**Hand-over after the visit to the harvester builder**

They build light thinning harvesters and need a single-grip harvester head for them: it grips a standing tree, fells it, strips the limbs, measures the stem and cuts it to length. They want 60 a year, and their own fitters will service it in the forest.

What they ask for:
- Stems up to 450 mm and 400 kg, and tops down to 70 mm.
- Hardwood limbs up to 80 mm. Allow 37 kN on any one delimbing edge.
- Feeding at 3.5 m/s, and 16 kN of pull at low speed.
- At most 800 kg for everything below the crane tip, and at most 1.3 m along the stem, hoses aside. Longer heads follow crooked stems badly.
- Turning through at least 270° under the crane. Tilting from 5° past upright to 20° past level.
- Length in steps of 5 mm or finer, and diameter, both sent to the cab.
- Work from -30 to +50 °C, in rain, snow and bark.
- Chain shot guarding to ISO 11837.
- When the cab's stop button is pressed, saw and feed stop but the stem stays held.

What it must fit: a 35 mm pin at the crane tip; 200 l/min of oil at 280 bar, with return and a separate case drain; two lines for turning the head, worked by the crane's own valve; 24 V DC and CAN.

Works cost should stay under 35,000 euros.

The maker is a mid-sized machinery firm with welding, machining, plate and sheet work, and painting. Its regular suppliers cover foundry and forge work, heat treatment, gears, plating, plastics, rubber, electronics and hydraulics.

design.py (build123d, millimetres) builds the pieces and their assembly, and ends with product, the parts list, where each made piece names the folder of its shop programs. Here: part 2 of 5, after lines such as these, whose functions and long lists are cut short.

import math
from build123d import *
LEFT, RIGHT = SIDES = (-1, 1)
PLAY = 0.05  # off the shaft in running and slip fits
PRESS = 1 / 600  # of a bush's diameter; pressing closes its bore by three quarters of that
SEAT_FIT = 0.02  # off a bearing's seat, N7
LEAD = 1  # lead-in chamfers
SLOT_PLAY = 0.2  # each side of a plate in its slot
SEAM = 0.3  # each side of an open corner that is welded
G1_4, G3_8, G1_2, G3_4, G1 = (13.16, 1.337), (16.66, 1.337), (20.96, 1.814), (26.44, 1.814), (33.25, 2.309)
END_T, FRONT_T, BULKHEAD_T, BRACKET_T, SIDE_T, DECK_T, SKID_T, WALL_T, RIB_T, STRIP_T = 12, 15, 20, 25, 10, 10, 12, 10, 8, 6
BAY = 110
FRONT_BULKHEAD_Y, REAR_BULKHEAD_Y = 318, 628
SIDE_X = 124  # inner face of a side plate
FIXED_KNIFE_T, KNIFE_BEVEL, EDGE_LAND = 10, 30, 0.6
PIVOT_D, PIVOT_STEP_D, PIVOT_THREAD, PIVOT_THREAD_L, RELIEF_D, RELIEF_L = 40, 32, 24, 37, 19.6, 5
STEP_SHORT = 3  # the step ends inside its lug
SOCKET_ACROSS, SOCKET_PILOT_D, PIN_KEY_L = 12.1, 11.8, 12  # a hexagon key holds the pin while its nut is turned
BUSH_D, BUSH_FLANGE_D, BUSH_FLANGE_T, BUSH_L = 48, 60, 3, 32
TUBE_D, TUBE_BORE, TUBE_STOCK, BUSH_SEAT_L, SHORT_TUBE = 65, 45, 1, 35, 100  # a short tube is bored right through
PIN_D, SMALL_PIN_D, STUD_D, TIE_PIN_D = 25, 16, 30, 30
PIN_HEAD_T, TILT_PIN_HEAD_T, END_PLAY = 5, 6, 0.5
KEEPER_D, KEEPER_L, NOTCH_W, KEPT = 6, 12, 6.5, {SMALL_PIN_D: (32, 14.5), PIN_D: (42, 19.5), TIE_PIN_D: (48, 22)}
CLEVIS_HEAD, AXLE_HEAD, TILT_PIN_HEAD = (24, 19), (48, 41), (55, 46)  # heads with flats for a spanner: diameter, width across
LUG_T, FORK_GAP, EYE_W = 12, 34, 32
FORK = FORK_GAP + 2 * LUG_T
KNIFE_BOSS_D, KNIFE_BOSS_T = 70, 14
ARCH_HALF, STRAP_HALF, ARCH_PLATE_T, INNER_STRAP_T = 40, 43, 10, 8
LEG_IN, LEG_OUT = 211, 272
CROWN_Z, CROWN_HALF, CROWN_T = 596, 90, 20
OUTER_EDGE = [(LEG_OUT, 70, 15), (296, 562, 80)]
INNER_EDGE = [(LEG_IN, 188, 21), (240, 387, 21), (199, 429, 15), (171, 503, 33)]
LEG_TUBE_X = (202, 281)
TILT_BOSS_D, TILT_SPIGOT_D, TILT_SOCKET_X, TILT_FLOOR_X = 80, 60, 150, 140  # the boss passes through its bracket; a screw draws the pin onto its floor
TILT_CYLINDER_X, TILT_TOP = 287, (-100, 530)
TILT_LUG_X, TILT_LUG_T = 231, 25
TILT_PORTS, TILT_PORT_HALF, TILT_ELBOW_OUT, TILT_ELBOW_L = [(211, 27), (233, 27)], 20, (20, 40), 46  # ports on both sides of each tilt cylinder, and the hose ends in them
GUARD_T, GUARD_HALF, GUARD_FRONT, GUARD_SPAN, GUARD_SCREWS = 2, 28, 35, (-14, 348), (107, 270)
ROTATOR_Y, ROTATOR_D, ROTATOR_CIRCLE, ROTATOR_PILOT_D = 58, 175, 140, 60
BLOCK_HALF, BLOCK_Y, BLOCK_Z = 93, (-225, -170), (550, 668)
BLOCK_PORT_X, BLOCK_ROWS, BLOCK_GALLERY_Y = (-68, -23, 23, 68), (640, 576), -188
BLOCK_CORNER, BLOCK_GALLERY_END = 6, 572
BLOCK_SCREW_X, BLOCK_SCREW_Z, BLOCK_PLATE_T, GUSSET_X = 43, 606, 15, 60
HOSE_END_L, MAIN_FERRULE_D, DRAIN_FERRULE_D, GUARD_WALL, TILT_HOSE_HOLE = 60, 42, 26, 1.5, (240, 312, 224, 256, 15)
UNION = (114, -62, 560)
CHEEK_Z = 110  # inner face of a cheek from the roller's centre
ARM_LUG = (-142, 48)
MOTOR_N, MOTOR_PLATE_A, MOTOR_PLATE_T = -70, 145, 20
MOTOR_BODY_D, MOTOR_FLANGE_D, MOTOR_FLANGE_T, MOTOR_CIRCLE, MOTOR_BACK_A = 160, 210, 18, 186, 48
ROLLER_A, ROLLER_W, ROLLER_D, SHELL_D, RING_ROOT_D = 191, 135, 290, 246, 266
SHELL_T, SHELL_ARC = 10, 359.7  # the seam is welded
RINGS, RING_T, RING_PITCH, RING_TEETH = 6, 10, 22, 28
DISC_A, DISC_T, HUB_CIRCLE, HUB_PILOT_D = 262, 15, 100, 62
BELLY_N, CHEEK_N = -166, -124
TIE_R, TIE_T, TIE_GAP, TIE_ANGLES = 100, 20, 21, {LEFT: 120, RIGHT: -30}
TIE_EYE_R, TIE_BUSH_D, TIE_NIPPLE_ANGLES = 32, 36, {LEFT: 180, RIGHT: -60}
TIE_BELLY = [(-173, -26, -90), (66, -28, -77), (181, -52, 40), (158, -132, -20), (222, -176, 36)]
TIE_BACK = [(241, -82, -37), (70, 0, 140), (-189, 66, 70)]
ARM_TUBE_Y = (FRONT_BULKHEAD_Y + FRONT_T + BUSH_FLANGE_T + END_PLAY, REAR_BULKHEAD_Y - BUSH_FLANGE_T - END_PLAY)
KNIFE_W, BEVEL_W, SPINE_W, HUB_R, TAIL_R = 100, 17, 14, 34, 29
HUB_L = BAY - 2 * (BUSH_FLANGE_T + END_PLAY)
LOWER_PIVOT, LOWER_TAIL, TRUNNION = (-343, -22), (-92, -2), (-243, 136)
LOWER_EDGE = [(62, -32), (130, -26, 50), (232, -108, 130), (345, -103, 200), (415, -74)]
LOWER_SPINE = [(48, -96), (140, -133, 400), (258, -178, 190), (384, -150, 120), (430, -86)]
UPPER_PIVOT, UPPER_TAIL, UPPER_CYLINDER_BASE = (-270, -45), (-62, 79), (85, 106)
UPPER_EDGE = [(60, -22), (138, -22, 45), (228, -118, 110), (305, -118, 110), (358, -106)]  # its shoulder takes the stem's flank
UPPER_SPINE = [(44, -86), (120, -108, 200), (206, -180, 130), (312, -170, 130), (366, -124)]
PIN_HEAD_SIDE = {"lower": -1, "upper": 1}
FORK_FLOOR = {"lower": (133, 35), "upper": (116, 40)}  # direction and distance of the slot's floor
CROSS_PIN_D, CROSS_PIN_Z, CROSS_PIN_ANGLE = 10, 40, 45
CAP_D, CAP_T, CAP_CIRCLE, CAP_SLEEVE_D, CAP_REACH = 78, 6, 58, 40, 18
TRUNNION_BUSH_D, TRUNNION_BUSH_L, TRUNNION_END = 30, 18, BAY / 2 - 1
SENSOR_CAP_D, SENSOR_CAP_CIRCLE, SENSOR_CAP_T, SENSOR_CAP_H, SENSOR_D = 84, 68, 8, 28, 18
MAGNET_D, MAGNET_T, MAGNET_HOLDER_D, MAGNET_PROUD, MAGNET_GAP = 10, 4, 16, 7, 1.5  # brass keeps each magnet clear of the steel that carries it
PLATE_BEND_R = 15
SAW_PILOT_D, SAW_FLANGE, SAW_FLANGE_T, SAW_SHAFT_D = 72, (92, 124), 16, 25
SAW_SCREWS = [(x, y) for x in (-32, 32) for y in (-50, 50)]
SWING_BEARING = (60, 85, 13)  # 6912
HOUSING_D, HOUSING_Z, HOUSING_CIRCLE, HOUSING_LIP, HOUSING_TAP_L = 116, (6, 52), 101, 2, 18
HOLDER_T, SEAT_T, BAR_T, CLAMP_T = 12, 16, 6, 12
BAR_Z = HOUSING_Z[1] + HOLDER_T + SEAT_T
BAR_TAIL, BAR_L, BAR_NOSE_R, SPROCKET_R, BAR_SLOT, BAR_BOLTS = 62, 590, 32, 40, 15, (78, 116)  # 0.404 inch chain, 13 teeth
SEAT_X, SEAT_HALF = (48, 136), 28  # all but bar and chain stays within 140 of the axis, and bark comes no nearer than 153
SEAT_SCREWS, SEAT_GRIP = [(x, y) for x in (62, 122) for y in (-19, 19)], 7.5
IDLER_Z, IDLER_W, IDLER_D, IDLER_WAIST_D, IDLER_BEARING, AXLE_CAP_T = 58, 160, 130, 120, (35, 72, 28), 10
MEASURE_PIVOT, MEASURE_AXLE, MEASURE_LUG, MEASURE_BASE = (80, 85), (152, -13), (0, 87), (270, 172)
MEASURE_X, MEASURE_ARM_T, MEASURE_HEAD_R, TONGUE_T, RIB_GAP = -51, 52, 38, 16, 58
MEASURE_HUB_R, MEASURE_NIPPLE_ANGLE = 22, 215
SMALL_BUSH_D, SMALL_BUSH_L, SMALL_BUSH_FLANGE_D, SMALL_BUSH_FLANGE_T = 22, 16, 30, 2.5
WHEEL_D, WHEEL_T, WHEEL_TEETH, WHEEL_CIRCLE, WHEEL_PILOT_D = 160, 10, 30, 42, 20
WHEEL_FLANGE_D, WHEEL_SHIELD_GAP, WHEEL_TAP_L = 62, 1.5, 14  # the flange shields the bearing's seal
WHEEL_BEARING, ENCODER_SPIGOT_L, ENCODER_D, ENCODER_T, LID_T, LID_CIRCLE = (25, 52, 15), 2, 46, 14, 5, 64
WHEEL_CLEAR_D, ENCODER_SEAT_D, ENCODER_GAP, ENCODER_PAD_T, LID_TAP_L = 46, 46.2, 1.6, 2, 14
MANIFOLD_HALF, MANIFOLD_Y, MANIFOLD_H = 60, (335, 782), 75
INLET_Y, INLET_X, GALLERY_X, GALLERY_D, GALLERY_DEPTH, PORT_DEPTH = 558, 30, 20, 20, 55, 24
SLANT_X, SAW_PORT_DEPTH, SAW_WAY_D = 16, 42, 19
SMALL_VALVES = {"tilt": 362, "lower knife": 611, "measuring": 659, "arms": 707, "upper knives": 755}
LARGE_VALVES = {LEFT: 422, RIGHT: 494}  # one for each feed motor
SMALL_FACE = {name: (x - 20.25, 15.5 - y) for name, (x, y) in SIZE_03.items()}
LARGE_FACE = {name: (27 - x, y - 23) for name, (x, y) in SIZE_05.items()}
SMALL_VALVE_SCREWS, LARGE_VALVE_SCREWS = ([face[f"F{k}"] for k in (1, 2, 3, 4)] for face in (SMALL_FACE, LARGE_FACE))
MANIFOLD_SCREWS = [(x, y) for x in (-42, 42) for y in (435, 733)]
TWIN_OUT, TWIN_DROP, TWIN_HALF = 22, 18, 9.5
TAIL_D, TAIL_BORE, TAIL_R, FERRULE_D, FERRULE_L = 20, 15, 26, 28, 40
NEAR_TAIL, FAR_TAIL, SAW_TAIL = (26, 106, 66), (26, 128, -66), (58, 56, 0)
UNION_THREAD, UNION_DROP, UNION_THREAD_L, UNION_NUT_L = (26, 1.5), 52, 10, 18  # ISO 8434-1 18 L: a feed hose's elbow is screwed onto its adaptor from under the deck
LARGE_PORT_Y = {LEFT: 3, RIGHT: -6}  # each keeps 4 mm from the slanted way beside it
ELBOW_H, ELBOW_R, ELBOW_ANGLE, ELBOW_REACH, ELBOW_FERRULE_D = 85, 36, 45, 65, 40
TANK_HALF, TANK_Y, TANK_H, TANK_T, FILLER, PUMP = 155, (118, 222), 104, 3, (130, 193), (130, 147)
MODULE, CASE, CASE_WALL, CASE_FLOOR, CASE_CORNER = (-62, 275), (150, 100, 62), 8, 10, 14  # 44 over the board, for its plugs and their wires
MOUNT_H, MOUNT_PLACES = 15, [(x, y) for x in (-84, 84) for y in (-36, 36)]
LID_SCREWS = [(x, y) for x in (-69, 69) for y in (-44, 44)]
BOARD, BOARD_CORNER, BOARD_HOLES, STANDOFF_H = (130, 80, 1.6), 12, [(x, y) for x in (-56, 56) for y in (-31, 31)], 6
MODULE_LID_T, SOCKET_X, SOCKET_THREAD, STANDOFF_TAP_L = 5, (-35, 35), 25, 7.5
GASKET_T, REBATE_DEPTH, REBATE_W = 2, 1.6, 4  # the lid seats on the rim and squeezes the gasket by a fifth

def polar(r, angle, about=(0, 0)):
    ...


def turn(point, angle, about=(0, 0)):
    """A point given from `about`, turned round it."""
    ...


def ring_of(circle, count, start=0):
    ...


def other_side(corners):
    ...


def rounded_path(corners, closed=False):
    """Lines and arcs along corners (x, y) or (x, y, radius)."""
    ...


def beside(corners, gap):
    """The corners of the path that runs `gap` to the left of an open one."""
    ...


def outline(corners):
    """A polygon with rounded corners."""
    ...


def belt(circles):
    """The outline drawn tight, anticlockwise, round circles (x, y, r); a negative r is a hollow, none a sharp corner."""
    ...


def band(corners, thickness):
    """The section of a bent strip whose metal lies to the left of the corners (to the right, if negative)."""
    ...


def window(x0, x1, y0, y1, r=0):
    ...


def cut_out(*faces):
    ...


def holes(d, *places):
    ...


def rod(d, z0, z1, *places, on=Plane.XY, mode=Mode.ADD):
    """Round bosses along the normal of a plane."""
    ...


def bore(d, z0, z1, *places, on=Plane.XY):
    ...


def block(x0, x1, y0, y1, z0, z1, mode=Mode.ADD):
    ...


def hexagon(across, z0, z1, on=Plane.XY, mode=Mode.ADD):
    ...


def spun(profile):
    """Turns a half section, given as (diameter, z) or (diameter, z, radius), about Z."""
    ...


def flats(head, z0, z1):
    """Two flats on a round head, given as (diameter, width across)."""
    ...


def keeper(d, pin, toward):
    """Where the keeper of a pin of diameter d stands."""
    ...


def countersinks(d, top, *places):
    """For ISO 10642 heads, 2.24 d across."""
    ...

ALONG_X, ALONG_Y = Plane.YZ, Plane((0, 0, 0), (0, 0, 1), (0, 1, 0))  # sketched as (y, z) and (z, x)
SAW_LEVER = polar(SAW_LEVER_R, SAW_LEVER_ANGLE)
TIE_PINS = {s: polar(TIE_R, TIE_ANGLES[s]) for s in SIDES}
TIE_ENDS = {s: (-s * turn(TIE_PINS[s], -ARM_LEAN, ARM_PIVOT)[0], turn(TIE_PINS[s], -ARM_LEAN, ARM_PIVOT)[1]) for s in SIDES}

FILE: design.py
def strap(corners, thickness):
    x = corners[0][0]
    with BuildPart() as part:
        extrude(band(corners, thickness), STRAP_HALF, both=True)
        with BuildSketch(Plane.YZ.offset(x)):
            Rectangle(STRAP_HALF, 2 * STRAP_HALF, align=(Align.MAX, Align.CENTER))
            Circle(STRAP_HALF - 0.5, mode=Mode.SUBTRACT)
            add(window(-4, 0, -STRAP_HALF, STRAP_HALF), mode=Mode.SUBTRACT)
            Circle(TUBE_D / 2 + SLOT_PLAY)
        extrude(amount=abs(thickness), both=True, mode=Mode.SUBTRACT)
    return part.part


def make_outer_strap():
    end = Vector(CROWN_HALF, CROWN_Z) + (Vector(OUTER_EDGE[-1][:2]) - Vector(CROWN_HALF, CROWN_Z)).normalized() * SEAM
    return strap([(LEG_OUT, -STRAP_HALF), *OUTER_EDGE, (end.X, end.Y)], -STRIP_T)


def make_inner_strap():
    return strap([(LEG_IN, -STRAP_HALF), *INNER_EDGE, (CROWN_HALF - 5, INNER_EDGE[-1][1])], INNER_STRAP_T)


def make_crown():
    with BuildPart() as crown:
        with BuildSketch():
            add(belt([(0, 0, CROWN_HALF), (-CROWN_HALF + 5, -ROTATOR_Y - STRAP_HALF + 5, 5), (CROWN_HALF - 5, -ROTATOR_Y - STRAP_HALF + 5, 5)]))
            holes(17.5, *ring_of(ROTATOR_CIRCLE, 6))
            holes(ROTATOR_PILOT_D, (0, 0))  # the rotator's pilot
        extrude(amount=CROWN_T)
    return crown.part


def pivot_tube(length, stock=0):
    """stock lies on the ends and in the bushes' seats until the tube is welded in."""
    half, seat, lead, mouth = length / 2 + stock, BUSH_D - 2 * stock, LEAD + stock, LEAD + 2 * stock
    floor = length / 2 - BUSH_SEAT_L
    with BuildPart() as tube:
        spun([(BUSH_D + 2 * lead, -half), (TUBE_D - 2 * lead, -half), (TUBE_D, lead - half), (TUBE_D, half - lead), (TUBE_D - 2 * lead, half), (BUSH_D + 2 * lead, half), (seat, half - mouth),
              *([(seat, floor), (TUBE_BORE, floor), (TUBE_BORE, -floor), (seat, -floor)] if length > SHORT_TUBE else []), (seat, mouth - half)])
        bore(8, TUBE_D / 2, PIVOT_D / 2, on=ALONG_X)  # M8 x 1 for the grease nipple
    return tube.part


def make_leg_tube(stock=0):
    return pivot_tube(LEG_TUBE_X[1] - LEG_TUBE_X[0], stock)


def make_tilt_lug():
    with BuildPart() as lug:
        with BuildSketch():
            add(belt([(*TILT_TOP, 28), (-ARCH_HALF, 435), (-ARCH_HALF, 550)]))
            holes(STUD_D, TILT_TOP)
        extrude(amount=TILT_LUG_T)
    return lug.part


def make_block_gusset():
    face = BLOCK_Y[1] + BLOCK_PLATE_T
    with BuildPart() as gusset:
        with BuildSketch():
            add(outline([(-ARCH_HALF, 515), (-ARCH_HALF, CROWN_Z - 8), (face, 618), (face, 578)]))
            cut_out(window(UNION[1] - 9, UNION[1] + 9, UNION[2] - 19, UNION[2] + 19, 8))
        extrude(amount=RIB_T)
    return gusset.part


def make_block_plate():
    with BuildPart() as plate:
        with BuildSketch():
            add(window(-GUSSET_X - 16, GUSSET_X + 16, 570, 624, 6))
            holes(12, *[(s * BLOCK_SCREW_X, BLOCK_SCREW_Z) for s in SIDES])
        extrude(amount=BLOCK_PLATE_T)
    return plate.part


# Pressure, the supply's wires, case drain and return pass down a gallery each: x, port thread, gallery, plug thread
BLOCK_WAYS = [(BLOCK_PORT_X[0], G1, 22, G3_4), (BLOCK_PORT_X[1], G1_2, 12, G3_8), (BLOCK_PORT_X[2], G1_2, 12, G3_8), (BLOCK_PORT_X[3], G1, 22, G3_4)]
PORT_THREAD_L, PLUG_THREAD_L = 21, 15


def make_junction_block():
    front, back = BLOCK_Y
    with BuildPart() as body:
        block(-BLOCK_HALF, BLOCK_HALF, front, back, *BLOCK_Z)
        fillet(body.edges().filter_by(Axis.Y), BLOCK_CORNER)
        for x, port, gallery, top in BLOCK_WAYS:
            bore(port[0], front, front + PORT_THREAD_L, *[(z, x) for z in BLOCK_ROWS], on=ALONG_Y)
            bore(gallery - 2, front, BLOCK_GALLERY_Y, *[(z, x) for z in BLOCK_ROWS], on=ALONG_Y)
            bore(gallery, BLOCK_Z[1], BLOCK_GALLERY_END, (x, BLOCK_GALLERY_Y))
            bore(top[0], BLOCK_Z[1], BLOCK_Z[1] - PLUG_THREAD_L, (x, BLOCK_GALLERY_Y))
        bore(13.5, front, back, *[(BLOCK_SCREW_Z, s * BLOCK_SCREW_X) for s in SIDES], on=ALONG_Y)
    return body.part


def make_cylinder_guard():
    with BuildPart() as guard:
        section = band([(8, -GUARD_HALF), (-GUARD_FRONT, -GUARD_HALF, 3), (-GUARD_FRONT, GUARD_HALF, 3), (8, GUARD_HALF)], GUARD_T)
        extrude(ALONG_X.offset(GUARD_SPAN[0]) * section, GUARD_SPAN[1] - GUARD_SPAN[0], dir=(1, 0, 0))
        extrude(window(-50, 25, -21, 50, 10), 2 * GUARD_HALF, both=True, mode=Mode.SUBTRACT)
        bore(9, -GUARD_FRONT, -GUARD_FRONT - GUARD_T, *[(0, x) for x in GUARD_SCREWS], on=ALONG_Y)
    return guard.part


# ---------------------------------------------------------------- roller arms
def cheek(lug, tie_pin=None):
    top = [(*TIE_PINS[LEFT], TIE_EYE_R)] if tie_pin == TIE_PINS[LEFT] else [(40, 14, 36)]
    back = [(*ARM_LUG, 32), (-46, -82, -42)] if lug else [(0, 0, 46), (-46, -84, -42)]
    with BuildPart() as plate:
        with BuildSketch():
            add(belt([(MOTOR_PLATE_A, CHEEK_N), (MOTOR_PLATE_A, 24), *top, *back, (-2, CHEEK_N + 6, 6)]))
            holes(TUBE_D + 2 * SLOT_PLAY, (0, 0))
            for d, pin in ((PIN_D, lug and ARM_LUG), (TIE_PIN_D, tie_pin)):
                if pin:
                    holes(d, pin)
        extrude(amount=LUG_T)
    return plate.part


def make_left_front_cheek():
    return cheek(True)


def make_left_rear_cheek():
    return cheek(False, TIE_PINS[LEFT])


def make_right_front_cheek():
    return cheek(False)


def make_right_rear_cheek():
    return cheek(True, TIE_PINS[RIGHT])


def lever(length, end_r, pin):
    with BuildPart() as plate:
        with BuildSketch():
            add(belt([(0, 0, 44), (length, 0, end_r)]))
            holes(TUBE_D + 2 * SLOT_PLAY, (0, 0))
            holes(pin, (length, 0))
            holes(KEEPER_D, keeper(pin, (length, 0), (0, 0)))
        extrude(amount=LUG_T)
    return plate.part


def make_arm_lug():
    return lever(math.hypot(*ARM_LUG), 30, PIN_D)


def make_tie_lever():
    return lever(TIE_R, TIE_EYE_R, TIE_PIN_D)


def make_arm_tube(stock=0):
    return pivot_tube(ARM_TUBE_Y[1] - ARM_TUBE_Y[0], stock)


def make_motor_plate():
    half, low = CHEEK_Z + LUG_T, BELLY_N - MOTOR_N - 12
    right = [(68, low, 20), (half, CHEEK_N - MOTOR_N - 4, 10), (half, 100, 10), (80, 112, 20)]
    with BuildPart() as plate:
        with BuildSketch():
            add(outline([*right, *other_side(right)]))
            holes(MOTOR_BODY_D + 1, (0, 0))
            holes(12, *ring_of(MOTOR_CIRCLE, 8, 22.5))
        extrude(amount=MOTOR_PLATE_T)
    return plate.part


def make_arm_belly():
    with BuildPart() as guard:
        section = band([(CHEEK_Z - 1.5, CHEEK_N + 1.5), (64, BELLY_N, PLATE_BEND_R), (-64, BELLY_N, PLATE_BEND_R), (1.5 - CHEEK_Z, CHEEK_N + 1.5)], WALL_T)
        extrude(section, MOTOR_PLATE_A - 12, dir=(0, 0, -1))
    return guard.part


def tie_grease_way(side):
    return Plane((*polar(TIE_EYE_R, TIE_NIPPLE_ANGLES[side], TIE_ENDS[side]), TIE_T / 2), z_dir=(*polar(1, TIE_NIPPLE_ANGLES[side]), 0))


def make_tie_rod():
    with BuildPart() as link:
        with BuildSketch():
            add(belt([(*TIE_ENDS[LEFT], TIE_EYE_R), *TIE_BELLY, (*TIE_ENDS[RIGHT], TIE_EYE_R), *TIE_BACK]))
            holes(TIE_BUSH_D, *TIE_ENDS.values())
        extrude(amount=TIE_T)
        for s in SIDES:
            bore(8, 1, TIE_PIN_D / 2 - TIE_EYE_R, on=tie_grease_way(s))  # M8 x 1 for the grease nipple
    return link.part


def make_roller_shell():
    with BuildPart() as shell:
        revolve(Plane.XZ * window(SHELL_D / 2 - SHELL_T, SHELL_D / 2, 0, ROLLER_W), Axis.Z, SHELL_ARC)
    return shell.part


def toothed(tip_d, root_d, teeth):
    step = 360 / teeth
    return outline([polar(d / 2, step * (k + part)) for k in range(teeth) for d, part in ((root_d, -0.36), (tip_d, -0.06), (tip_d, 0.06), (root_d, 0.36))])


def make_roller_ring():
    with BuildPart() as ring:
        with BuildSketch():
            add(toothed(ROLLER_D, RING_ROOT_D, RING_TEETH))
            holes(SHELL_D + 2 * SLOT_PLAY, (0, 0))
        extrude(amount=RING_T)
    return ring.part


def make_roller_disc():
    with BuildPart() as disc:
        with BuildSketch():
            Circle(SHELL_D / 2 - SHELL_T - SLOT_PLAY)
            holes(HUB_PILOT_D, (0, 0))
            holes(17.5, *ring_of(HUB_CIRCLE, 5))
            holes(36, *ring_of(176, 10, 18))
        extrude(amount=DISC_T)
    return disc.part


# ---------------------------------------------------------------- knives, cast with the parting through the spine
KNIFE_DRAFT = 0.03


def crescent(edge, spine, z, stock):
    """The blade's outline at height z; stock lies on the bevel as cast."""
    half = KNIFE_W / 2
    inner = beside(edge, KNIFE_DRAFT * (half - z))
    outer = beside(spine, KNIFE_DRAFT * z) if z <= SPINE_W / 2 else beside(edge, -max(EDGE_LAND + (half - z) * math.tan(math.radians(KNIFE_BEVEL)), 0) - stock)
    for path in (inner, outer):
        for end, near in ((0, 1), (-1, -2)):
            path[end] = tuple(Vector(path[end][:2]) + (Vector(path[near][:2]) - Vector(path[end][:2])).normalized() * 0.15 * z)[:2]
    return Pos(0, 0, z) * outline([*inner, *reversed(outer)])


def knife_casting(edge, spine, tail, heel, brow, stock=0):
    """stock lies on the hub's ends and on the bevels."""
    cheek_z, hub_z = FORK / 2, HUB_L / 2 + stock
    web = lambda z, grow, lift: Pos(0, 0, z) * belt([(*tail, TAIL_R + grow), (heel[0], heel[1] + lift, 20), (spine[0][0] + 72 - 2.4 * lift, spine[0][1] + 8 + 1.6 * lift, 24 - 0.4 * lift), (*brow, HUB_R - 3 + grow)])
    with BuildPart() as casting:
        loft([crescent(edge, spine, z, extra) for z, extra in ((0, 0), (SPINE_W / 2, 0), (KNIFE_W / 2 - BEVEL_W, stock / 5), (KNIFE_W / 2, stock))], ruled=True)
        loft([web(0, 2, 0), web(cheek_z, 0, 18)], ruled=True)
        Cone(HUB_R + 2, HUB_R + 2 - 2 * hub_z / (HUB_L / 2), hub_z, align=(Align.CENTER, Align.CENTER, Align.MIN))
        mirror(about=Plane.XY)
    return casting.part


LOWER_KNIFE = (LOWER_EDGE, LOWER_SPINE, LOWER_TAIL, (-16, -52), (0, 0))
UPPER_KNIFE = (UPPER_EDGE, UPPER_SPINE, UPPER_TAIL, (-18, -40), (12, 12))


def knife(shape, floor, hub_bore, head):
    """head is the side, along z, on which the cylinder pin's head lies."""
    with BuildPart() as part:
        add(knife_casting(*shape))
        extrude(Rot(0, 0, floor[0]) * window(floor[1], 200, -150, 150), FORK_GAP / 2, both=True, mode=Mode.SUBTRACT)
        bore(hub_bore, -HUB_L, HUB_L)
        bore(PIN_D, -FORK, FORK, shape[2])
        bore(KEEPER_D, 0, head * FORK, keeper(PIN_D, shape[2], (0, 0)))
    return part.part


def make_lower_knife():
    return knife(LOWER_KNIFE, FORK_FLOOR["lower"], BUSH_D, PIN_HEAD_SIDE["lower"])


def make_upper_knife():
    with BuildPart() as part:
        add(knife(UPPER_KNIFE, FORK_FLOOR["upper"], PIVOT_D, PIN_HEAD_SIDE["upper"]))
        bore(CROSS_PIN_D, -HUB_R - 3, HUB_R + 3, (0, CROSS_PIN_Z), on=ALONG_X.rotated((0, 0, CROSS_PIN_ANGLE)))
    return part.part


def make_trunnion_cap():
    low, sleeve = -END_T - CAP_REACH, CAP_SLEEVE_D - PLAY
    with BuildPart() as cap:
        spun([(TRUNNION_BUSH_D + LEAD, low), (sleeve - 2 * LEAD, low), (sleeve, low + LEAD), (sleeve, 0), (CAP_D, 0), (CAP_D, CAP_T - 2), (CAP_D - 4, CAP_T), (38, CAP_T), (38, CAP_T + 5), (36, CAP_T + 6),
              (PIN_D + 2, CAP_T + 6), (PIN_D + 1, CAP_T + 5.5), (PIN_D + 1, low + TRUNNION_BUSH_L), (TRUNNION_BUSH_D, low + TRUNNION_BUSH_L), (TRUNNION_BUSH_D, low + LEAD / 2)])
        bore(9, 0, CAP_T, *ring_of(CAP_CIRCLE, 3, 90))
        countersinks(8, CAP_T, *ring_of(CAP_CIRCLE, 3, 90))
    return cap.part


def make_sensor_cap():
    with BuildPart() as cap:
        spun([(44, 0), (SENSOR_CAP_D, 0), (SENSOR_CAP_D, SENSOR_CAP_T - LEAD), (SENSOR_CAP_D - 2 * LEAD, SENSOR_CAP_T), (40, SENSOR_CAP_T), (40, SENSOR_CAP_H - LEAD), (38, SENSOR_CAP_H),
              (SENSOR_D, SENSOR_CAP_H), (SENSOR_D, MAGNET_PROUD + 3), (30, MAGNET_PROUD + 3), (30, 2), (44, 2)])
        bore(6.6, 0, SENSOR_CAP_T, *ring_of(SENSOR_CAP_CIRCLE, 3, 90))
    return cap.part


def make_magnet_holder():
    """Its spigot is glued into a shaft's end, which is z = 0."""
    low, floor = 0.5 - MAGNET_T, MAGNET_PROUD - MAGNET_T
    with BuildPart() as holder:
        spun([(0, low), (MAGNET_D - LEAD, low), (MAGNET_D, low + LEAD / 2), (MAGNET_D, 0), (MAGNET_HOLDER_D, 0), (MAGNET_HOLDER_D, MAGNET_PROUD - LEAD / 2), (MAGNET_HOLDER_D - LEAD, MAGNET_PROUD),
              (MAGNET_D + 0.1, MAGNET_PROUD), (MAGNET_D + 0.1, floor), (0, floor)])
    return holder.part


# ---------------------------------------------------------------- pins and bushes
def pivot_pin(length, lug, broached):
    """Its shoulder, at z = 0, is drawn against one lug by a nut."""
    d, step, neck = PIVOT_D - PLAY, PIVOT_STEP_D - PLAY, STEP_SHORT - lug
    tip = neck - PIVOT_THREAD_L
    with BuildPart() as pin:
        spun([(0, tip), (RELIEF_D, tip), (PIVOT_THREAD, tip + 2.2), (PIVOT_THREAD, neck - RELIEF_L), (RELIEF_D, neck - RELIEF_L), (RELIEF_D, neck), (step - 2 * LEAD, neck), (step, neck + LEAD), (step, 0),
              (d - LEAD, 0), (d, LEAD / 2), (d, length - LEAD), (d - 2 * LEAD, length), (0, length)])
        bore(SOCKET_PILOT_D, tip, tip + PIN_KEY_L + 3)
        if broached:
            hexagon(SOCKET_ACROSS, tip, tip + PIN_KEY_L, mode=Mode.SUBTRACT)
    return pin.part


GREASE_CROSS_Z = BAY / 2


def make_lower_knife_pin(broached=True):
    end = BAY + END_T
    with BuildPart() as pin:
        add(pivot_pin(end, END_T + KNIFE_BOSS_T, broached))
        bore(10, end, end - 10)  # M10 x 1 for the grease nipple
        bore(9, end, GREASE_CROSS_Z - 3)
        bore(5, 0, PIVOT_D / 2, (0, GREASE_CROSS_Z), on=ALONG_X)
    return pin.part


def make_arm_pin(broached=True):
    return pivot_pin(REAR_BULKHEAD_Y + BULKHEAD_T - FRONT_BULKHEAD_Y - FRONT_T, FRONT_T, broached)


def make_upper_knife_pin():
    d, half = PIVOT_D - PLAY, BAY / 2 + BULKHEAD_T
    with BuildPart() as pin:
        spun([(0, -half), (d - 2 * LEAD, -half), (d, LEAD - half), (d, half - LEAD), (d - 2 * LEAD, half), (0, half)])
        bore(MAGNET_D + 0.1, -half, MAGNET_T - half)
        bore(CROSS_PIN_D, -PIVOT_D, PIVOT_D, (0, CROSS_PIN_Z), on=ALONG_X)
    return pin.part


def headed_pin(d, grip, thread, flatted=None, end_play=END_PLAY, head_t=PIN_HEAD_T):
    """The head bears on z = 0, and has a notch for its keeper, or flats; a washer and a screw close the far end."""
    head, journal, tip = (flatted or KEPT[d])[0], d - PLAY, -grip - end_play
    with BuildPart() as pin:
        spun([(0, tip), (journal - 2 * LEAD, tip), (journal, tip + LEAD), (journal, 0), (head, 0), (head, head_t - LEAD), (head - 2 * LEAD, head_t), (0, head_t)])
        bore(thread, tip, tip + 2.2 * thread)
        if flatted:
            flats(flatted, 0, head_t)
        else:
            extrude(window(KEPT[d][1] - NOTCH_W / 2, head, -NOTCH_W / 2, NOTCH_W / 2, KEEPER_D / 2), head_t, dir=(0, 0, 1), mode=Mode.SUBTRACT)
    return pin.part


TIE_GRIP, RIB_GRIP, CLEVIS_GRIP, IDLER_GRIP = TIE_GAP + 2 * LUG_T, RIB_GAP + 2 * RIB_T, TONGUE_T + 17, 2 * (SIDE_X + SIDE_T)
TILT_GRIP = LEG_TUBE_X[1] + BUSH_FLANGE_T - TILT_SOCKET_X


def make_tilt_pin():
    return headed_pin(PIVOT_D, TILT_GRIP, 16, TILT_PIN_HEAD, head_t=TILT_PIN_HEAD_T)


def make_cylinder_pin():
    return headed_pin(PIN_D, FORK, 10)


def make_tie_pin():
    return headed_pin(TIE_PIN_D, TIE_GRIP, 12)


def make_measuring_pin():
    return headed_pin(SMALL_PIN_D, RIB_GRIP, 8)


def make_clevis_pin():
    return headed_pin(SMALL_PIN_D, CLEVIS_GRIP, 8, CLEVIS_HEAD)


def make_inner_roller_axle():
    return headed_pin(IDLER_BEARING[0], IDLER_GRIP, 16, AXLE_HEAD, end_play=-2)  # its screw clamps the bearings


def bush(inside, outside, length, flange_d=0, flange_t=0):
    """The flange, a thrust face, stands on z = 0; a plain bush ends there."""
    press = round(outside * PRESS, 2)
    inside, outside = inside + 0.75 * press, outside + press
    flange = [(flange_d, 0), (flange_d, flange_t)] if flange_d else []
    with BuildPart() as part:
        spun([(inside + LEAD, -length), (outside - LEAD, -length), (outside, 1.5 - length), (outside, 0), *flange, (inside + LEAD, flange_t), (inside, flange_t - LEAD / 2), (inside, LEAD / 2 - length)])
    return part.part


def make_pivot_bush():
    return bush(PIVOT_D, BUSH_D, BUSH_L, BUSH_FLANGE_D, BUSH_FLANGE_T)


def make_knife_bush():
    with BuildPart() as part:
        add(bush(PIVOT_D, BUSH_D, BULKHEAD_T - 0.5, BUSH_FLANGE_D, BUSH_FLANGE_T))
        bore(5, 0, BUSH_D, (0, -BULKHEAD_T / 2), on=ALONG_X)  # for grease, in line with the nipple
    return part.part


def make_tie_bush():
    with BuildPart() as part:
        add(bush(TIE_PIN_D, TIE_BUSH_D, TIE_T))
        bore(5, 0, TIE_BUSH_D, (0, -TIE_T / 2), on=ALONG_X)  # for grease, in line with the nipple
    return part.part


def make_trunnion_bush():
    return bush(PIN_D, TRUNNION_BUSH_D, TRUNNION_BUSH_L)


def make_measuring_bush():
    return bush(SMALL_PIN_D, SMALL_BUSH_D, SMALL_BUSH_L, SMALL_BUSH_FLANGE_D, SMALL_BUSH_FLANGE_T)


# ---------------------------------------------------------------- saw unit: x along the bar, z from the end plate
def bearing_sleeve(seat, depth, clear, z0, z1):
    """The corners of a bore with a bearing seat at each end, from z1 back to z0."""
    seat -= SEAT_FIT
    return [(seat + LEAD, z1), (seat, z1 - LEAD / 2), (seat, z1 - depth), (clear, z1 - depth), (clear, z0 + depth), (seat, z0 + depth), (seat, z0 + LEAD / 2), (seat + LEAD, z0)]


def spacer(inside, face_d, guide_d, length):
    """Between two inner rings; the housing's bore keeps it in line until the shaft is through."""
    with BuildPart() as part:
        spun([(inside + LEAD, 0), (face_d, 0), (face_d, 2), (guide_d, 4), (guide_d, length - 4), (face_d, length - 2), (face_d, length), (inside + LEAD, length), (inside, length - LEAD / 2), (inside, LEAD / 2)])
    return part.part


def make_swing_spacer():
    return spacer(SWING_BEARING[0] + 1, 67, 78, SWING_SEATS[1] - SWING_SEATS[0] - SWING_BEARING[2])


def make_swing_housing():
    low, high = HOUSING_Z
    with BuildPart() as housing:
        spun([(HOUSING_D - 2 * LEAD, low), (HOUSING_D, low + LEAD), (HOUSING_D, high - LEAD), (HOUSING_D - 2 * LEAD, high),
              *bearing_sleeve(SWING_BEARING[1], SWING_BEARING[2] + HOUSING_LIP, 79, low, high)])
        bore(8, high, high - HOUSING_TAP_L, *ring_of(HOUSING_CIRCLE, 6))
    return housing.part


def make_bar_holder():
    with BuildPart() as holder:
        with BuildSketch():
            add(belt([(0, 0, HOUSING_D / 2 + 6), (SEAT_X[1] - 14, -14, 16), (SEAT_X[1] - 14, 14, 16), (*SAW_LEVER, 20)]))
            holes(76, (0, 0))
            holes(9, *ring_of(HOUSING_CIRCLE, 6))
            holes(8, *SEAT_SCREWS)
            holes(SMALL_PIN_D + 4, SAW_LEVER)
        extrude(amount=HOLDER_T)
        countersinks(8, HOLDER_T, *ring_of(HOUSING_CIRCLE, 6))
    return holder.part


def make_bar_clamp():
    with BuildPart() as clamp:
        with BuildSketch():
            add(window(BAR_BOLTS[0] - 20, BAR_BOLTS[1] + 20, -26, 26, 12))
            holes(13.5, *[(x, 0) for x in BAR_BOLTS])
        extrude(amount=CLAMP_T)
    return clamp.part


def chain_line(grow):
    return belt([(0, 0, SPROCKET_R + grow), (BAR_L, 0, BAR_NOSE_R + grow)])


def make_saw_bar():
    with BuildPart() as bar:
        extrude(chain_line(0), BAR_T)
        extrude(Pos(0, 0, BAR_T / 2 - 1.05) * (chain_line(1) - chain_line(-7)), 2.1, dir=(0, 0, 1), mode=Mode.SUBTRACT)  # groove for 2.0 gauge
        block(-50, BAR_TAIL, -50, 50, 0, BAR_T, mode=Mode.SUBTRACT)
        extrude(window(0, BAR_BOLTS[1] + 30, -BAR_SLOT / 2, BAR_SLOT / 2, 7), BAR_T, mode=Mode.SUBTRACT)
    return bar.part


def make_saw_chain():
    lean = math.degrees(math.asin((SPROCKET_R - BAR_NOSE_R) / BAR_L))
    cutter = outline([(0, 5), (22, 5), (22, 9.5), (9, 11), (10, 7.5), (7, 7.5), (5, 10), (0, 9)])  # depth gauge first: the run that meets the wood cuts toward the sprocket
    with BuildPart() as chain:
        with BuildSketch():
            add(chain_line(6))
            add([Rot(0, 0, -s * lean) * Pos(BAR_L / 2, 0) * Rot(0, 0, 90 - 90 * s) * Pos(41 * k - BAR_L / 2 + 10, SPROCKET_R) * cutter for s in SIDES for k in range(14)])  # one on every fourth link
            cut_out(chain_line(0.05))
        extrude(amount=BAR_T)
        extrude(Pos(0, 0, BAR_T / 2 - 1) * (chain_line(1) - chain_line(-5)), 2, dir=(0, 0, 1))
    return chain.part


def make_sprocket():
    with BuildPart() as sprocket:
        rod(2 * SPROCKET_R, -3, BAR_T + 3)
        rod(42, -12, 0)
        extrude(Pos(0, 0, BAR_T / 2 - 1.2) * (Face(Wire.make_circle(SPROCKET_R + 1)) - Face(Wire.make_circle(SPROCKET_R - 7))), 2.4, dir=(0, 0, 1), mode=Mode.SUBTRACT)
        bore(SAW_SHAFT_D, -12, BAR_T + 3)
        block(0, SAW_SHAFT_D / 2 + 3.3, -4, 4, -12, BAR_T + 3, mode=Mode.SUBTRACT)  # DIN 6885 key 8 x 7
    return sprocket.part


def make_chain_tensioner():
    """Screwed to the holder; the bar is bolted to its slide, which a piston pushes outward."""
    with BuildPart() as seat:
        extrude(window(*SEAT_X, -SEAT_HALF, SEAT_HALF, 8), SEAT_T)
        block(BAR_BOLTS[0] + 10, BAR_BOLTS[1] - 10, 0.05 - BAR_SLOT / 2, BAR_SLOT / 2 - 0.05, SEAT_T, SEAT_T + BAR_T - 1)
        bore(12, 0, SEAT_T, *[(x, 0) for x in BAR_BOLTS])
        bore(9, 0, SEAT_T, *SEAT_SCREWS)
        bore(14.5, SEAT_GRIP, SEAT_T, *SEAT_SCREWS)
    return seat.part


SWING_SEATS = (HOUSING_Z[0] + HOUSING_LIP, HOUSING_Z[1] - HOUSING_LIP - SWING_BEARING[2])
SWING_CLIP_Z = HOUSING_Z[1] - HOUSING_LIP


def make_saw_motor():
    """The swing bearings, whose load stands still on their inner rings, slip onto its nose."""
    back, nose = -END_T - SAW_FLANGE_T, SWING_BEARING[0] - SEAT_FIT
    with BuildPart() as case:
        spun([(0, back - 70), (84, back - 70), (84, -END_T), (SAW_PILOT_D - PLAY, -END_T), (SAW_PILOT_D - PLAY, 0), (67, 0), (67, SWING_SEATS[0]),
              (nose, SWING_SEATS[0]), (nose, SWING_CLIP_Z), (57, SWING_CLIP_Z), (57, SWING_CLIP_Z + 2.1), (nose, SWING_CLIP_Z + 2.1), (nose, SWING_CLIP_Z + 4), (nose - 4, SWING_CLIP_Z + 7), (0, SWING_CLIP_Z + 7)])
        with BuildSketch(Plane.XY.offset(back)):
            RectangleRounded(*SAW_FLANGE, 12)
        extrude(amount=SAW_FLANGE_T)
        with Locations(Pos(0, 0, back - 62) * Rot(0, -30, 0)):  # bent axis, with the saw valve on its end
            Cylinder(38, 70, align=(Align.CENTER, Align.CENTER, Align.MAX))
        extrude(Pos(0, 0, back - 160) * window(0, 84, -40, 40, 8), 48, dir=(0, 0, 1))
        bore(11, back, -END_T, *SAW_SCREWS)
        bore(32.1, SWING_CLIP_Z + 7, back - 30)
    return case.part


def make_saw_motor_shaft():
    seat, end = BAR_Z - 12, BAR_Z + BAR_T + 2.5
    with BuildPart() as shaft:
        spun([(0, -END_T - SAW_FLANGE_T - 30), (32, -END_T - SAW_FLANGE_T - 30), (32, seat), (SAW_SHAFT_D, seat), (SAW_SHAFT_D, end), (0, end)])
        block(0, SAW_SHAFT_D / 2 + 3, -4, 4, seat, end)
        bore(10, end, end - 22)
    return shaft.part


# ---------------------------------------------------------------- inner roller and measuring unit
def make_inner_roller():
    half = IDLER_W / 2
    with BuildPart() as roller:
        spun([(IDLER_D - 4, -half), (IDLER_D, 2 - half), (IDLER_D, 15 - half), (IDLER_WAIST_D, -20), (IDLER_WAIST_D, 20), (IDLER_D, half - 15), (IDLER_D, half - 2), (IDLER_D - 4, half),
              *bearing_sleeve(IDLER_BEARING[1], IDLER_BEARING[2], 65, -half, half)])
    return roller.part


def make_axle_spacer():
    with BuildPart() as spacer:
        length, inside = IDLER_W - 2 * IDLER_BEARING[2], IDLER_BEARING[0] + 1
        spun([(inside + LEAD, 0), (44, 0), (45, LEAD / 2), (45, length - LEAD / 2), (44, length), (inside + LEAD, length), (inside, length - LEAD / 2), (inside, LEAD / 2)])
    return spacer.part


def make_axle_cap():
    return plain_ring(17, 52, AXLE_CAP_T)


def measuring_arm_outline():
    return belt([(0, 0, MEASURE_HUB_R), (*MEASURE_AXLE, MEASURE_HEAD_R), (42, 52, -24), (*MEASURE_LUG, 16)])


def measuring_arm_body():
    return belt([(0, 0, MEASURE_HUB_R), (*MEASURE_AXLE, MEASURE_HEAD_R)])


def make_measuring_arm():
    half = MEASURE_ARM_T / 2
    with BuildPart() as arm:
        extrude(measuring_arm_body(), half, both=True)
        extrude(measuring_arm_outline(), TONGUE_T / 2, both=True)
        bore(SMALL_BUSH_D, -half, half, (0, 0))
        bore(8, 0, MEASURE_HUB_R + 1, on=ALONG_X.rotated((0, 0, MEASURE_NIPPLE_ANGLE)))  # M8 x 1 for the grease nipple
        bore(SMALL_PIN_D, -half, half, MEASURE_LUG)
        bore(WHEEL_CLEAR_D, -half, half, MEASURE_AXLE)
        bore(WHEEL_BEARING[1] - SEAT_FIT, half, half - WHEEL_BEARING[2], MEASURE_AXLE)
        bore(WHEEL_BEARING[1] - SEAT_FIT, -half, WHEEL_CLIP_Z + WHEEL_BEARING[2], MEASURE_AXLE)
        bore(5, -half, LID_TAP_L - half, *[turn(p, 0, MEASURE_AXLE) for p in ring_of(LID_CIRCLE, 4, 45)])
    return arm.part


WHEEL_FACE = -MEASURE_X - WHEEL_T / 2  # from the middle of the arm
WHEEL_CLIP_Z = ENCODER_SPIGOT_L - MEASURE_ARM_T / 2
WHEEL_SHAFT_END = WHEEL_CLIP_Z - 3.5
ENCODER_HOUSING_H = MAGNET_PROUD + MAGNET_GAP + ENCODER_T - WHEEL_SHAFT_END - MEASURE_ARM_T / 2


def make_wheel_shaft():
    d, groove, face, pilot = WHEEL_BEARING[0], 23.9, MEASURE_ARM_T / 2, WHEEL_PILOT_D - PLAY
    with BuildPart() as shaft:
        spun([(0, WHEEL_SHAFT_END), (d - LEAD, WHEEL_SHAFT_END), (d, WHEEL_SHAFT_END + LEAD / 2), (d, WHEEL_CLIP_Z - 1.3), (groove, WHEEL_CLIP_Z - 1.3), (groove, WHEEL_CLIP_Z), (d, WHEEL_CLIP_Z), (d, face), (32, face),
              (32, face + WHEEL_SHIELD_GAP), (WHEEL_FLANGE_D, face + WHEEL_SHIELD_GAP), (WHEEL_FLANGE_D, WHEEL_FACE), (pilot, WHEEL_FACE), (pilot, WHEEL_FACE + 7), (pilot - 2 * LEAD, WHEEL_FACE + 8), (0, WHEEL_FACE + 8)])
        bore(MAGNET_D + 0.1, WHEEL_SHAFT_END, WHEEL_SHAFT_END + MAGNET_T)
        bore(8, WHEEL_FACE, WHEEL_FACE - WHEEL_TAP_L, *ring_of(WHEEL_CIRCLE, 4))
    return shaft.part


def make_wheel_spacer():
    return spacer(WHEEL_BEARING[0] + 1, 32, WHEEL_CLEAR_D - 1, MEASURE_ARM_T / 2 - WHEEL_CLIP_Z - 2 * WHEEL_BEARING[2])

def make_encoder_housing():
    """It stands on the arm's face, z = 0, and its spigot holds the bearing's outer ring."""
    spigot, outside, top = WHEEL_BEARING[1] - SEAT_FIT - PLAY, 2 * MEASURE_HEAD_R, ENCODER_HOUSING_H
    with BuildPart() as housing:
        spun([(44, -ENCODER_SPIGOT_L), (spigot - LEAD, -ENCODER_SPIGOT_L), (spigot, LEAD / 2 - ENCODER_SPIGOT_L), (spigot, 0), (outside, 0), (outside, top),
              (ENCODER_SEAT_D + LEAD, top), (ENCODER_SEAT_D, top - LEAD / 2), (ENCODER_SEAT_D, top - ENCODER_T), (44, top - ENCODER_T)])
        bore(5.5, 0, top, *ring_of(LID_CIRCLE, 4, 45))
    return housing.part


def make_measuring_wheel():
    with BuildPart() as wheel:
        with BuildSketch():
            add(toothed(WHEEL_D, WHEEL_D - 20, WHEEL_TEETH))
            holes(WHEEL_PILOT_D, (0, 0))
            holes(9, *ring_of(WHEEL_CIRCLE, 4))
        extrude(amount=WHEEL_T)
    return wheel.part


def make_encoder_lid():
    with BuildPart() as lid:
        with BuildSketch():
            Circle(MEASURE_HEAD_R)
            holes(14, (0, 0))
            holes(5.5, *ring_of(LID_CIRCLE, 4, 45))
        extrude(amount=LID_T)
    return lid.part


def make_encoder():
    with BuildPart() as encoder:
        rod(ENCODER_D, -ENCODER_T, -ENCODER_GAP)
        rod(13, -ENCODER_GAP, LID_T + 4)
    return encoder.part


# ---------------------------------------------------------------- valve bay
def manifold_ways():
    """Every drilling of the manifold as (mouth, direction, diameter, depth, thread, thread depth); its top is z = 0. Pressure runs in the left gallery, return in the right one."""
    down, length = (0, 0, -1), MANIFOLD_Y[1] - MANIFOLD_Y[0]
    ways = [((s * GALLERY_X, y, -GALLERY_DEPTH), (0, way, 0), GALLERY_D, length / 2 + 4, G3_4, PLUG_THREAD_L) for s in SIDES for y, way in zip(MANIFOLD_Y, (1, -1))]
    ways += [((s * INLET_X, INLET_Y, 0), down, 25, GALLERY_DEPTH + GALLERY_D / 2, G1, PORT_THREAD_L) for s in SIDES]
    ways += [((s * MANIFOLD_HALF, INLET_Y, -SAW_PORT_DEPTH), (-s, 0, 0), SAW_WAY_D, MANIFOLD_HALF - INLET_X, G3_4, 16) for s in SIDES]
    for stations, face, d, port, aside in ((SMALL_VALVES, SMALL_FACE, 7, G3_8, dict.fromkeys(SIDES, 0)), (LARGE_VALVES, LARGE_FACE, 11, G3_4, LARGE_PORT_Y)):
        for y in stations.values():
            for s, (x, v) in zip(SIDES, (face["P"], face["T"])):  # slanted into the gallery
                slant = Vector(s * SLANT_X - x, 0, -GALLERY_DEPTH)
                ways.append(((x, y + v, 0), tuple(slant.normalized()), d, round(slant.length), None, 0))
            for s, (x, v) in zip(SIDES, sorted((face["A"], face["B"]))):
                ways.append(((x, y + v, 0), down, d, PORT_DEPTH + d / 2, None, 0))
                ways.append(((s * MANIFOLD_HALF, y + aside[s], -PORT_DEPTH), (-s, 0, 0), d + 1, MANIFOLD_HALF - abs(x) + 2, port, 16))
    ways += [((x, y + v, 0), down, 0, 0, (5, 0.8), 11) for y in SMALL_VALVES.values() for x, v in SMALL_VALVE_SCREWS]
    ways += [((x, y + v, 0), down, 0, 0, (6, 1), 13) for y in LARGE_VALVES.values() for x, v in LARGE_VALVE_SCREWS]
    return ways + [((x, y, -MANIFOLD_H), (0, 0, 1), 0, 0, (10, 1.5), 21) for x, y in MANIFOLD_SCREWS]


def make_manifold():
    with BuildPart() as body:
        block(-MANIFOLD_HALF, MANIFOLD_HALF, *MANIFOLD_Y, -MANIFOLD_H, 0)
        for mouth, way, d, depth, thread, thread_depth in manifold_ways():
            if d:
                bore(d, -2, depth, on=Plane(mouth, z_dir=way))
            if thread:
                bore(thread[0], 0, thread_depth, on=Plane(mouth, z_dir=way))
    return body.part


def valve(half, width, height, coil_d, coil_l, screws, screw_d, grip):
    with BuildPart() as body:
        block(-half, half, -width / 2, width / 2, 0, height)
        rod(coil_d, -half - coil_l, half + coil_l, (0, coil_d / 2 + 3), on=ALONG_X)
        for s in SIDES:  # EN 175301 plugs
            block(s * (half + 28) - 14, s * (half + 28) + 14, -14, 14, coil_d / 2, coil_d + 32)
        bore(screw_d + 0.5, 0, height, *screws)
        bore(1.7 * screw_d + 1, grip, height, *screws)
    return body.part


def make_small_valve():
    return valve(34, 46, 50, 44, 66, SMALL_VALVE_SCREWS, 5, 42)


def make_large_valve():
    return valve(48, 70, 72, 62, 85, LARGE_VALVE_SCREWS, 6, 30)


def fitting(thread, across, ferrule_d=0, length=8, thread_l=12, passage=0):
    """Screwed into a port at z = 0."""
    with BuildPart() as part:
        rod(thread[0], -thread_l, 0)
        hexagon(across, 0, min(length, 14))
        if ferrule_d:
            rod(ferrule_d, 14, length)
        if passage:
            bore(passage, -thread_l, length)
    return part.part


def make_main_hose_end():
    return fitting(G1, 41, MAIN_FERRULE_D, HOSE_END_L, 16, passage=20)


def make_drain_hose_end():
    return fitting(G1_2, 27, DRAIN_FERRULE_D, HOSE_END_L, passage=10)


def make_crane_cable_connector():
    return fitting(G1_2, 27, DRAIN_FERRULE_D, HOSE_END_L)


def steel_tail(corners):
    """A tube along corners (y, z); gives the plane at its end."""
    path = ALONG_X * Wire(rounded_path(corners))
    for d, mode in ((TAIL_D, Mode.ADD), (TAIL_BORE, Mode.SUBTRACT)):
        sweep(Plane(path @ 0, z_dir=path % 0) * Face(Wire.make_circle(d / 2)), path, mode=mode)
    return Plane(path @ 1, z_dir=path % 1)


def sleeve(d, z0, z1, on):
    rod(d, z0, z1, on=on)
    bore(TAIL_BORE, z0, z1, on=on)


def swivel_elbow(out, drop, end_d, end_l):
    """A forged elbow in a G3/4 port at z = 0. Its steel tail runs along -y, and ends in a ferrule or a thread."""
    with BuildPart() as elbow:
        add(fitting(G3_4, 32))
        block(-13, 13, -13, 13, 8, out + 13)
        sleeve(end_d, -end_l, 0, steel_tail([(0, out), (-drop, out)]))
        bore(17, -12, out + 9)
    return elbow.part


def union_elbow(out, drop, reach):
    """Its nut sits on a feed adaptor's thread; the tail turns along z for `reach`, and the hose's ferrule ends it."""
    nut, seat = Plane((0, -UNION_DROP, out), (0, 0, 1), (0, -1, 0)), UNION_DROP + UNION_THREAD_L
    with BuildPart() as elbow:
        hexagon(32, 0, UNION_NUT_L, on=nut)
        bore(UNION_THREAD[0], 0, UNION_THREAD_L, on=nut)
        sleeve(FERRULE_D, 1 - FERRULE_L, 0, steel_tail([(-seat, out), (-drop, out, TAIL_R), (-drop, out + reach)]))
    return elbow.part


def make_saw_hose_end():
    return swivel_elbow(*SAW_TAIL[:2], FERRULE_D, FERRULE_L - 1)


def make_small_hose_end():
    return fitting(G3_8, 22, 17, HOSE_END_L / 2, passage=5)


def hose_elbow(out):
    """In a G1/4 port at z = 0; its ferrule runs along -x."""
    with BuildPart() as elbow:
        add(fitting(G1_4, 17, thread_l=10))
        block(-8, 8, -8, 8, 8, out + 8)
        rod(10, 0, -TILT_ELBOW_L, (0, out), on=ALONG_X)
        rod(17, -16, -TILT_ELBOW_L, (0, out), on=ALONG_X)
        bore(6, -10, out + 3)
        bore(5, 0, -TILT_ELBOW_L, (0, out), on=ALONG_X)
    return elbow.part


def make_tilt_hose_end():
    return hose_elbow(TILT_ELBOW_OUT[0])


def make_long_tilt_hose_end():
    return hose_elbow(TILT_ELBOW_OUT[1])


def make_port_plug():
    return plug(G1_4, 18, 13)


def plug(thread, collar_d, across):
    """DIN 910, with a sealing ring under its collar."""
    with BuildPart() as part:
        rod(thread[0], -10, 0)
        rod(collar_d, 0, 3)
        hexagon(across, 3, 10)
    return part.part


def make_large_plug():
    return plug(G3_4, 32, 24)


def make_small_plug():
    return plug(G3_8, 22, 17)


def branch_ways(out, half, drop, inlet, outlet):
    bore(inlet - 1, -12, out)
    bore(inlet, -half - outlet / 2 - 1, half + outlet / 2 + 1, (0, out), on=ALONG_X)
    bore(outlet, 0, -drop, *[(out, s * half) for s in SIDES], on=ALONG_Y)


def make_twin_adaptor():
    with BuildPart() as adaptor:
        add(fitting(G3_8, 22))
        block(-18, 18, -9, 9, 8, TWIN_OUT + 9)
        rod(15, -9, -TWIN_DROP, *[(TWIN_OUT, s * TWIN_HALF) for s in SIDES], on=ALONG_Y)
        branch_ways(TWIN_OUT, TWIN_HALF, TWIN_DROP, 8, 5)
    return adaptor.part


def make_feed_adaptor():
    return swivel_elbow(NEAR_TAIL[0], UNION_DROP + UNION_THREAD_L, UNION_THREAD[0], UNION_THREAD_L)


def make_feed_hose_end():
    return union_elbow(*NEAR_TAIL)


def make_crossing_hose_end():
    return union_elbow(*FAR_TAIL)


def make_inlet_elbow():
    path = ALONG_X * Wire(rounded_path([(0, -16), (0, ELBOW_H, ELBOW_R), polar(ELBOW_REACH, 180 - ELBOW_ANGLE, (0, ELBOW_H))]))
    with BuildPart() as elbow:
        add(fitting(G1, 41, thread_l=16))
        sweep(Pos(0, 0, -16) * Face(Wire.make_circle(15)), path)
        rod(ELBOW_FERRULE_D, -FERRULE_GRIP - 4, 0, on=Plane(path @ 1, z_dir=path % 1))
        sweep(Pos(0, 0, -16) * Face(Wire.make_circle(10)), path, mode=Mode.SUBTRACT)
    return elbow.part


def make_union_block():
    with BuildPart() as union:
        block(-14, 14, -20, 20, 0, 34)
        rod(16, -42, 42, (-10, 22), (10, 22), on=ALONG_X)
        bore(5, -42, 42, (-10, 22), (10, 22), on=ALONG_X)
    return union.part


def make_oil_tank():
    half = (TANK_Y[1] - TANK_Y[0]) / 2 - TANK_T
    with BuildPart() as shell:
        section = band([(-half, 0), (-half, TANK_H - TANK_T, 5), (half, TANK_H - TANK_T, 5), (half, 0)], TANK_T)
        extrude(ALONG_X * section, TANK_HALF - TANK_T, both=True)
        bore(30 + 2 * SLOT_PLAY, TANK_H - TANK_T, TANK_H, *[(x, y - sum(TANK_Y) / 2) for x, y in (FILLER, PUMP)])
    return shell.part


def make_oil_tank_end():
    half = (TANK_Y[1] - TANK_Y[0]) / 2
    with BuildPart() as end:
        with BuildSketch():
            add(outline([(-half, 0), (half, 0), (half, TANK_H, 5 + TANK_T), (-half, TANK_H, 5 + TANK_T)]))
        extrude(amount=TANK_T)
    return end.part


def make_tank_neck():
    with BuildPart() as neck:
        spun([(G1_2[0], -TANK_T), (29, -TANK_T), (30, 0.5 - TANK_T), (30, 0), (34, 0), (34, 13), (32, 14), (G1_2[0], 14)])
    return neck.part


def make_filler_cap():
    with BuildPart() as cap:
        rod(G1_2[0], -12, 0)
        hexagon(32, 0, 12)
    return cap.part


def make_oil_pump():
    with BuildPart() as pump:
        rod(12, -TANK_H + 2, 0)
        rod(G1_2[0], -12, 0)
        hexagon(36, 0, 10)
        rod(32, 10, 30)
    return pump.part


def case_pocket(grow=0):
    x, y = CASE[0] / 2 - CASE_WALL + grow, CASE[1] / 2 - CASE_WALL + grow
    return window(-x, x, -y, y, CASE_CORNER + grow)


def case_outline():
    return window(-CASE[0] / 2, CASE[0] / 2, -CASE[1] / 2, CASE[1] / 2, 4)


CASE_FOOT = MOUNT_PLACES[-1][0] + 8


def make_module_case():
    with BuildPart() as case:
        extrude(case_outline(), CASE[2])
        extrude(window(-CASE_FOOT, CASE_FOOT, -CASE[1] / 2, CASE[1] / 2, 4), CASE_FLOOR)
        extrude(Pos(0, 0, CASE_FLOOR) * case_pocket(), CASE[2], dir=(0, 0, 1), mode=Mode.SUBTRACT)
        extrude(Pos(0, 0, CASE[2]) * case_pocket(REBATE_W), REBATE_DEPTH, dir=(0, 0, -1), mode=Mode.SUBTRACT)
        bore(6.6, 0, CASE_FLOOR, *MOUNT_PLACES)
        bore(4, CASE[2], CASE[2] - LID_TAP_L, *LID_SCREWS)
        bore(3, CASE_FLOOR, CASE_FLOOR - STANDOFF_TAP_L, *BOARD_HOLES)  # blind, so that no water passes
    return case.part


def make_module_gasket():
    with BuildPart() as gasket:
        with BuildSketch():
            add(case_pocket(REBATE_W - SLOT_PLAY))
            cut_out(case_pocket())
        extrude(amount=GASKET_T)
    return gasket.part


def make_module_lid():
    with BuildPart() as lid:
        with BuildSketch():
            add(case_outline())
            holes(4.5, *LID_SCREWS)
            holes(SOCKET_THREAD, *[(x, 0) for x in SOCKET_X])
        extrude(amount=MODULE_LID_T)
    return lid.part


def make_control_board():
    with BuildPart() as board:
        with BuildSketch():
            RectangleRounded(*BOARD[:2], BOARD_CORNER)
            holes(3.2, *BOARD_HOLES)
        extrude(amount=BOARD[2])
    return board.part


def make_standoff():
    with BuildPart() as standoff:
        hexagon(5.5, 0, STANDOFF_H)
        rod(3, -5, 0)
        bore(3, STANDOFF_H, 1)
    return standoff.part


def make_loom_socket():
    with BuildPart() as socket:
        rod(SOCKET_THREAD, -MODULE_LID_T - 1, 0)
        hexagon(32, 0, 5)
        rod(26, 5, 18)
        block(0, 14.5, -1.5, 1.5, 5, 18)  # key
    return socket.part
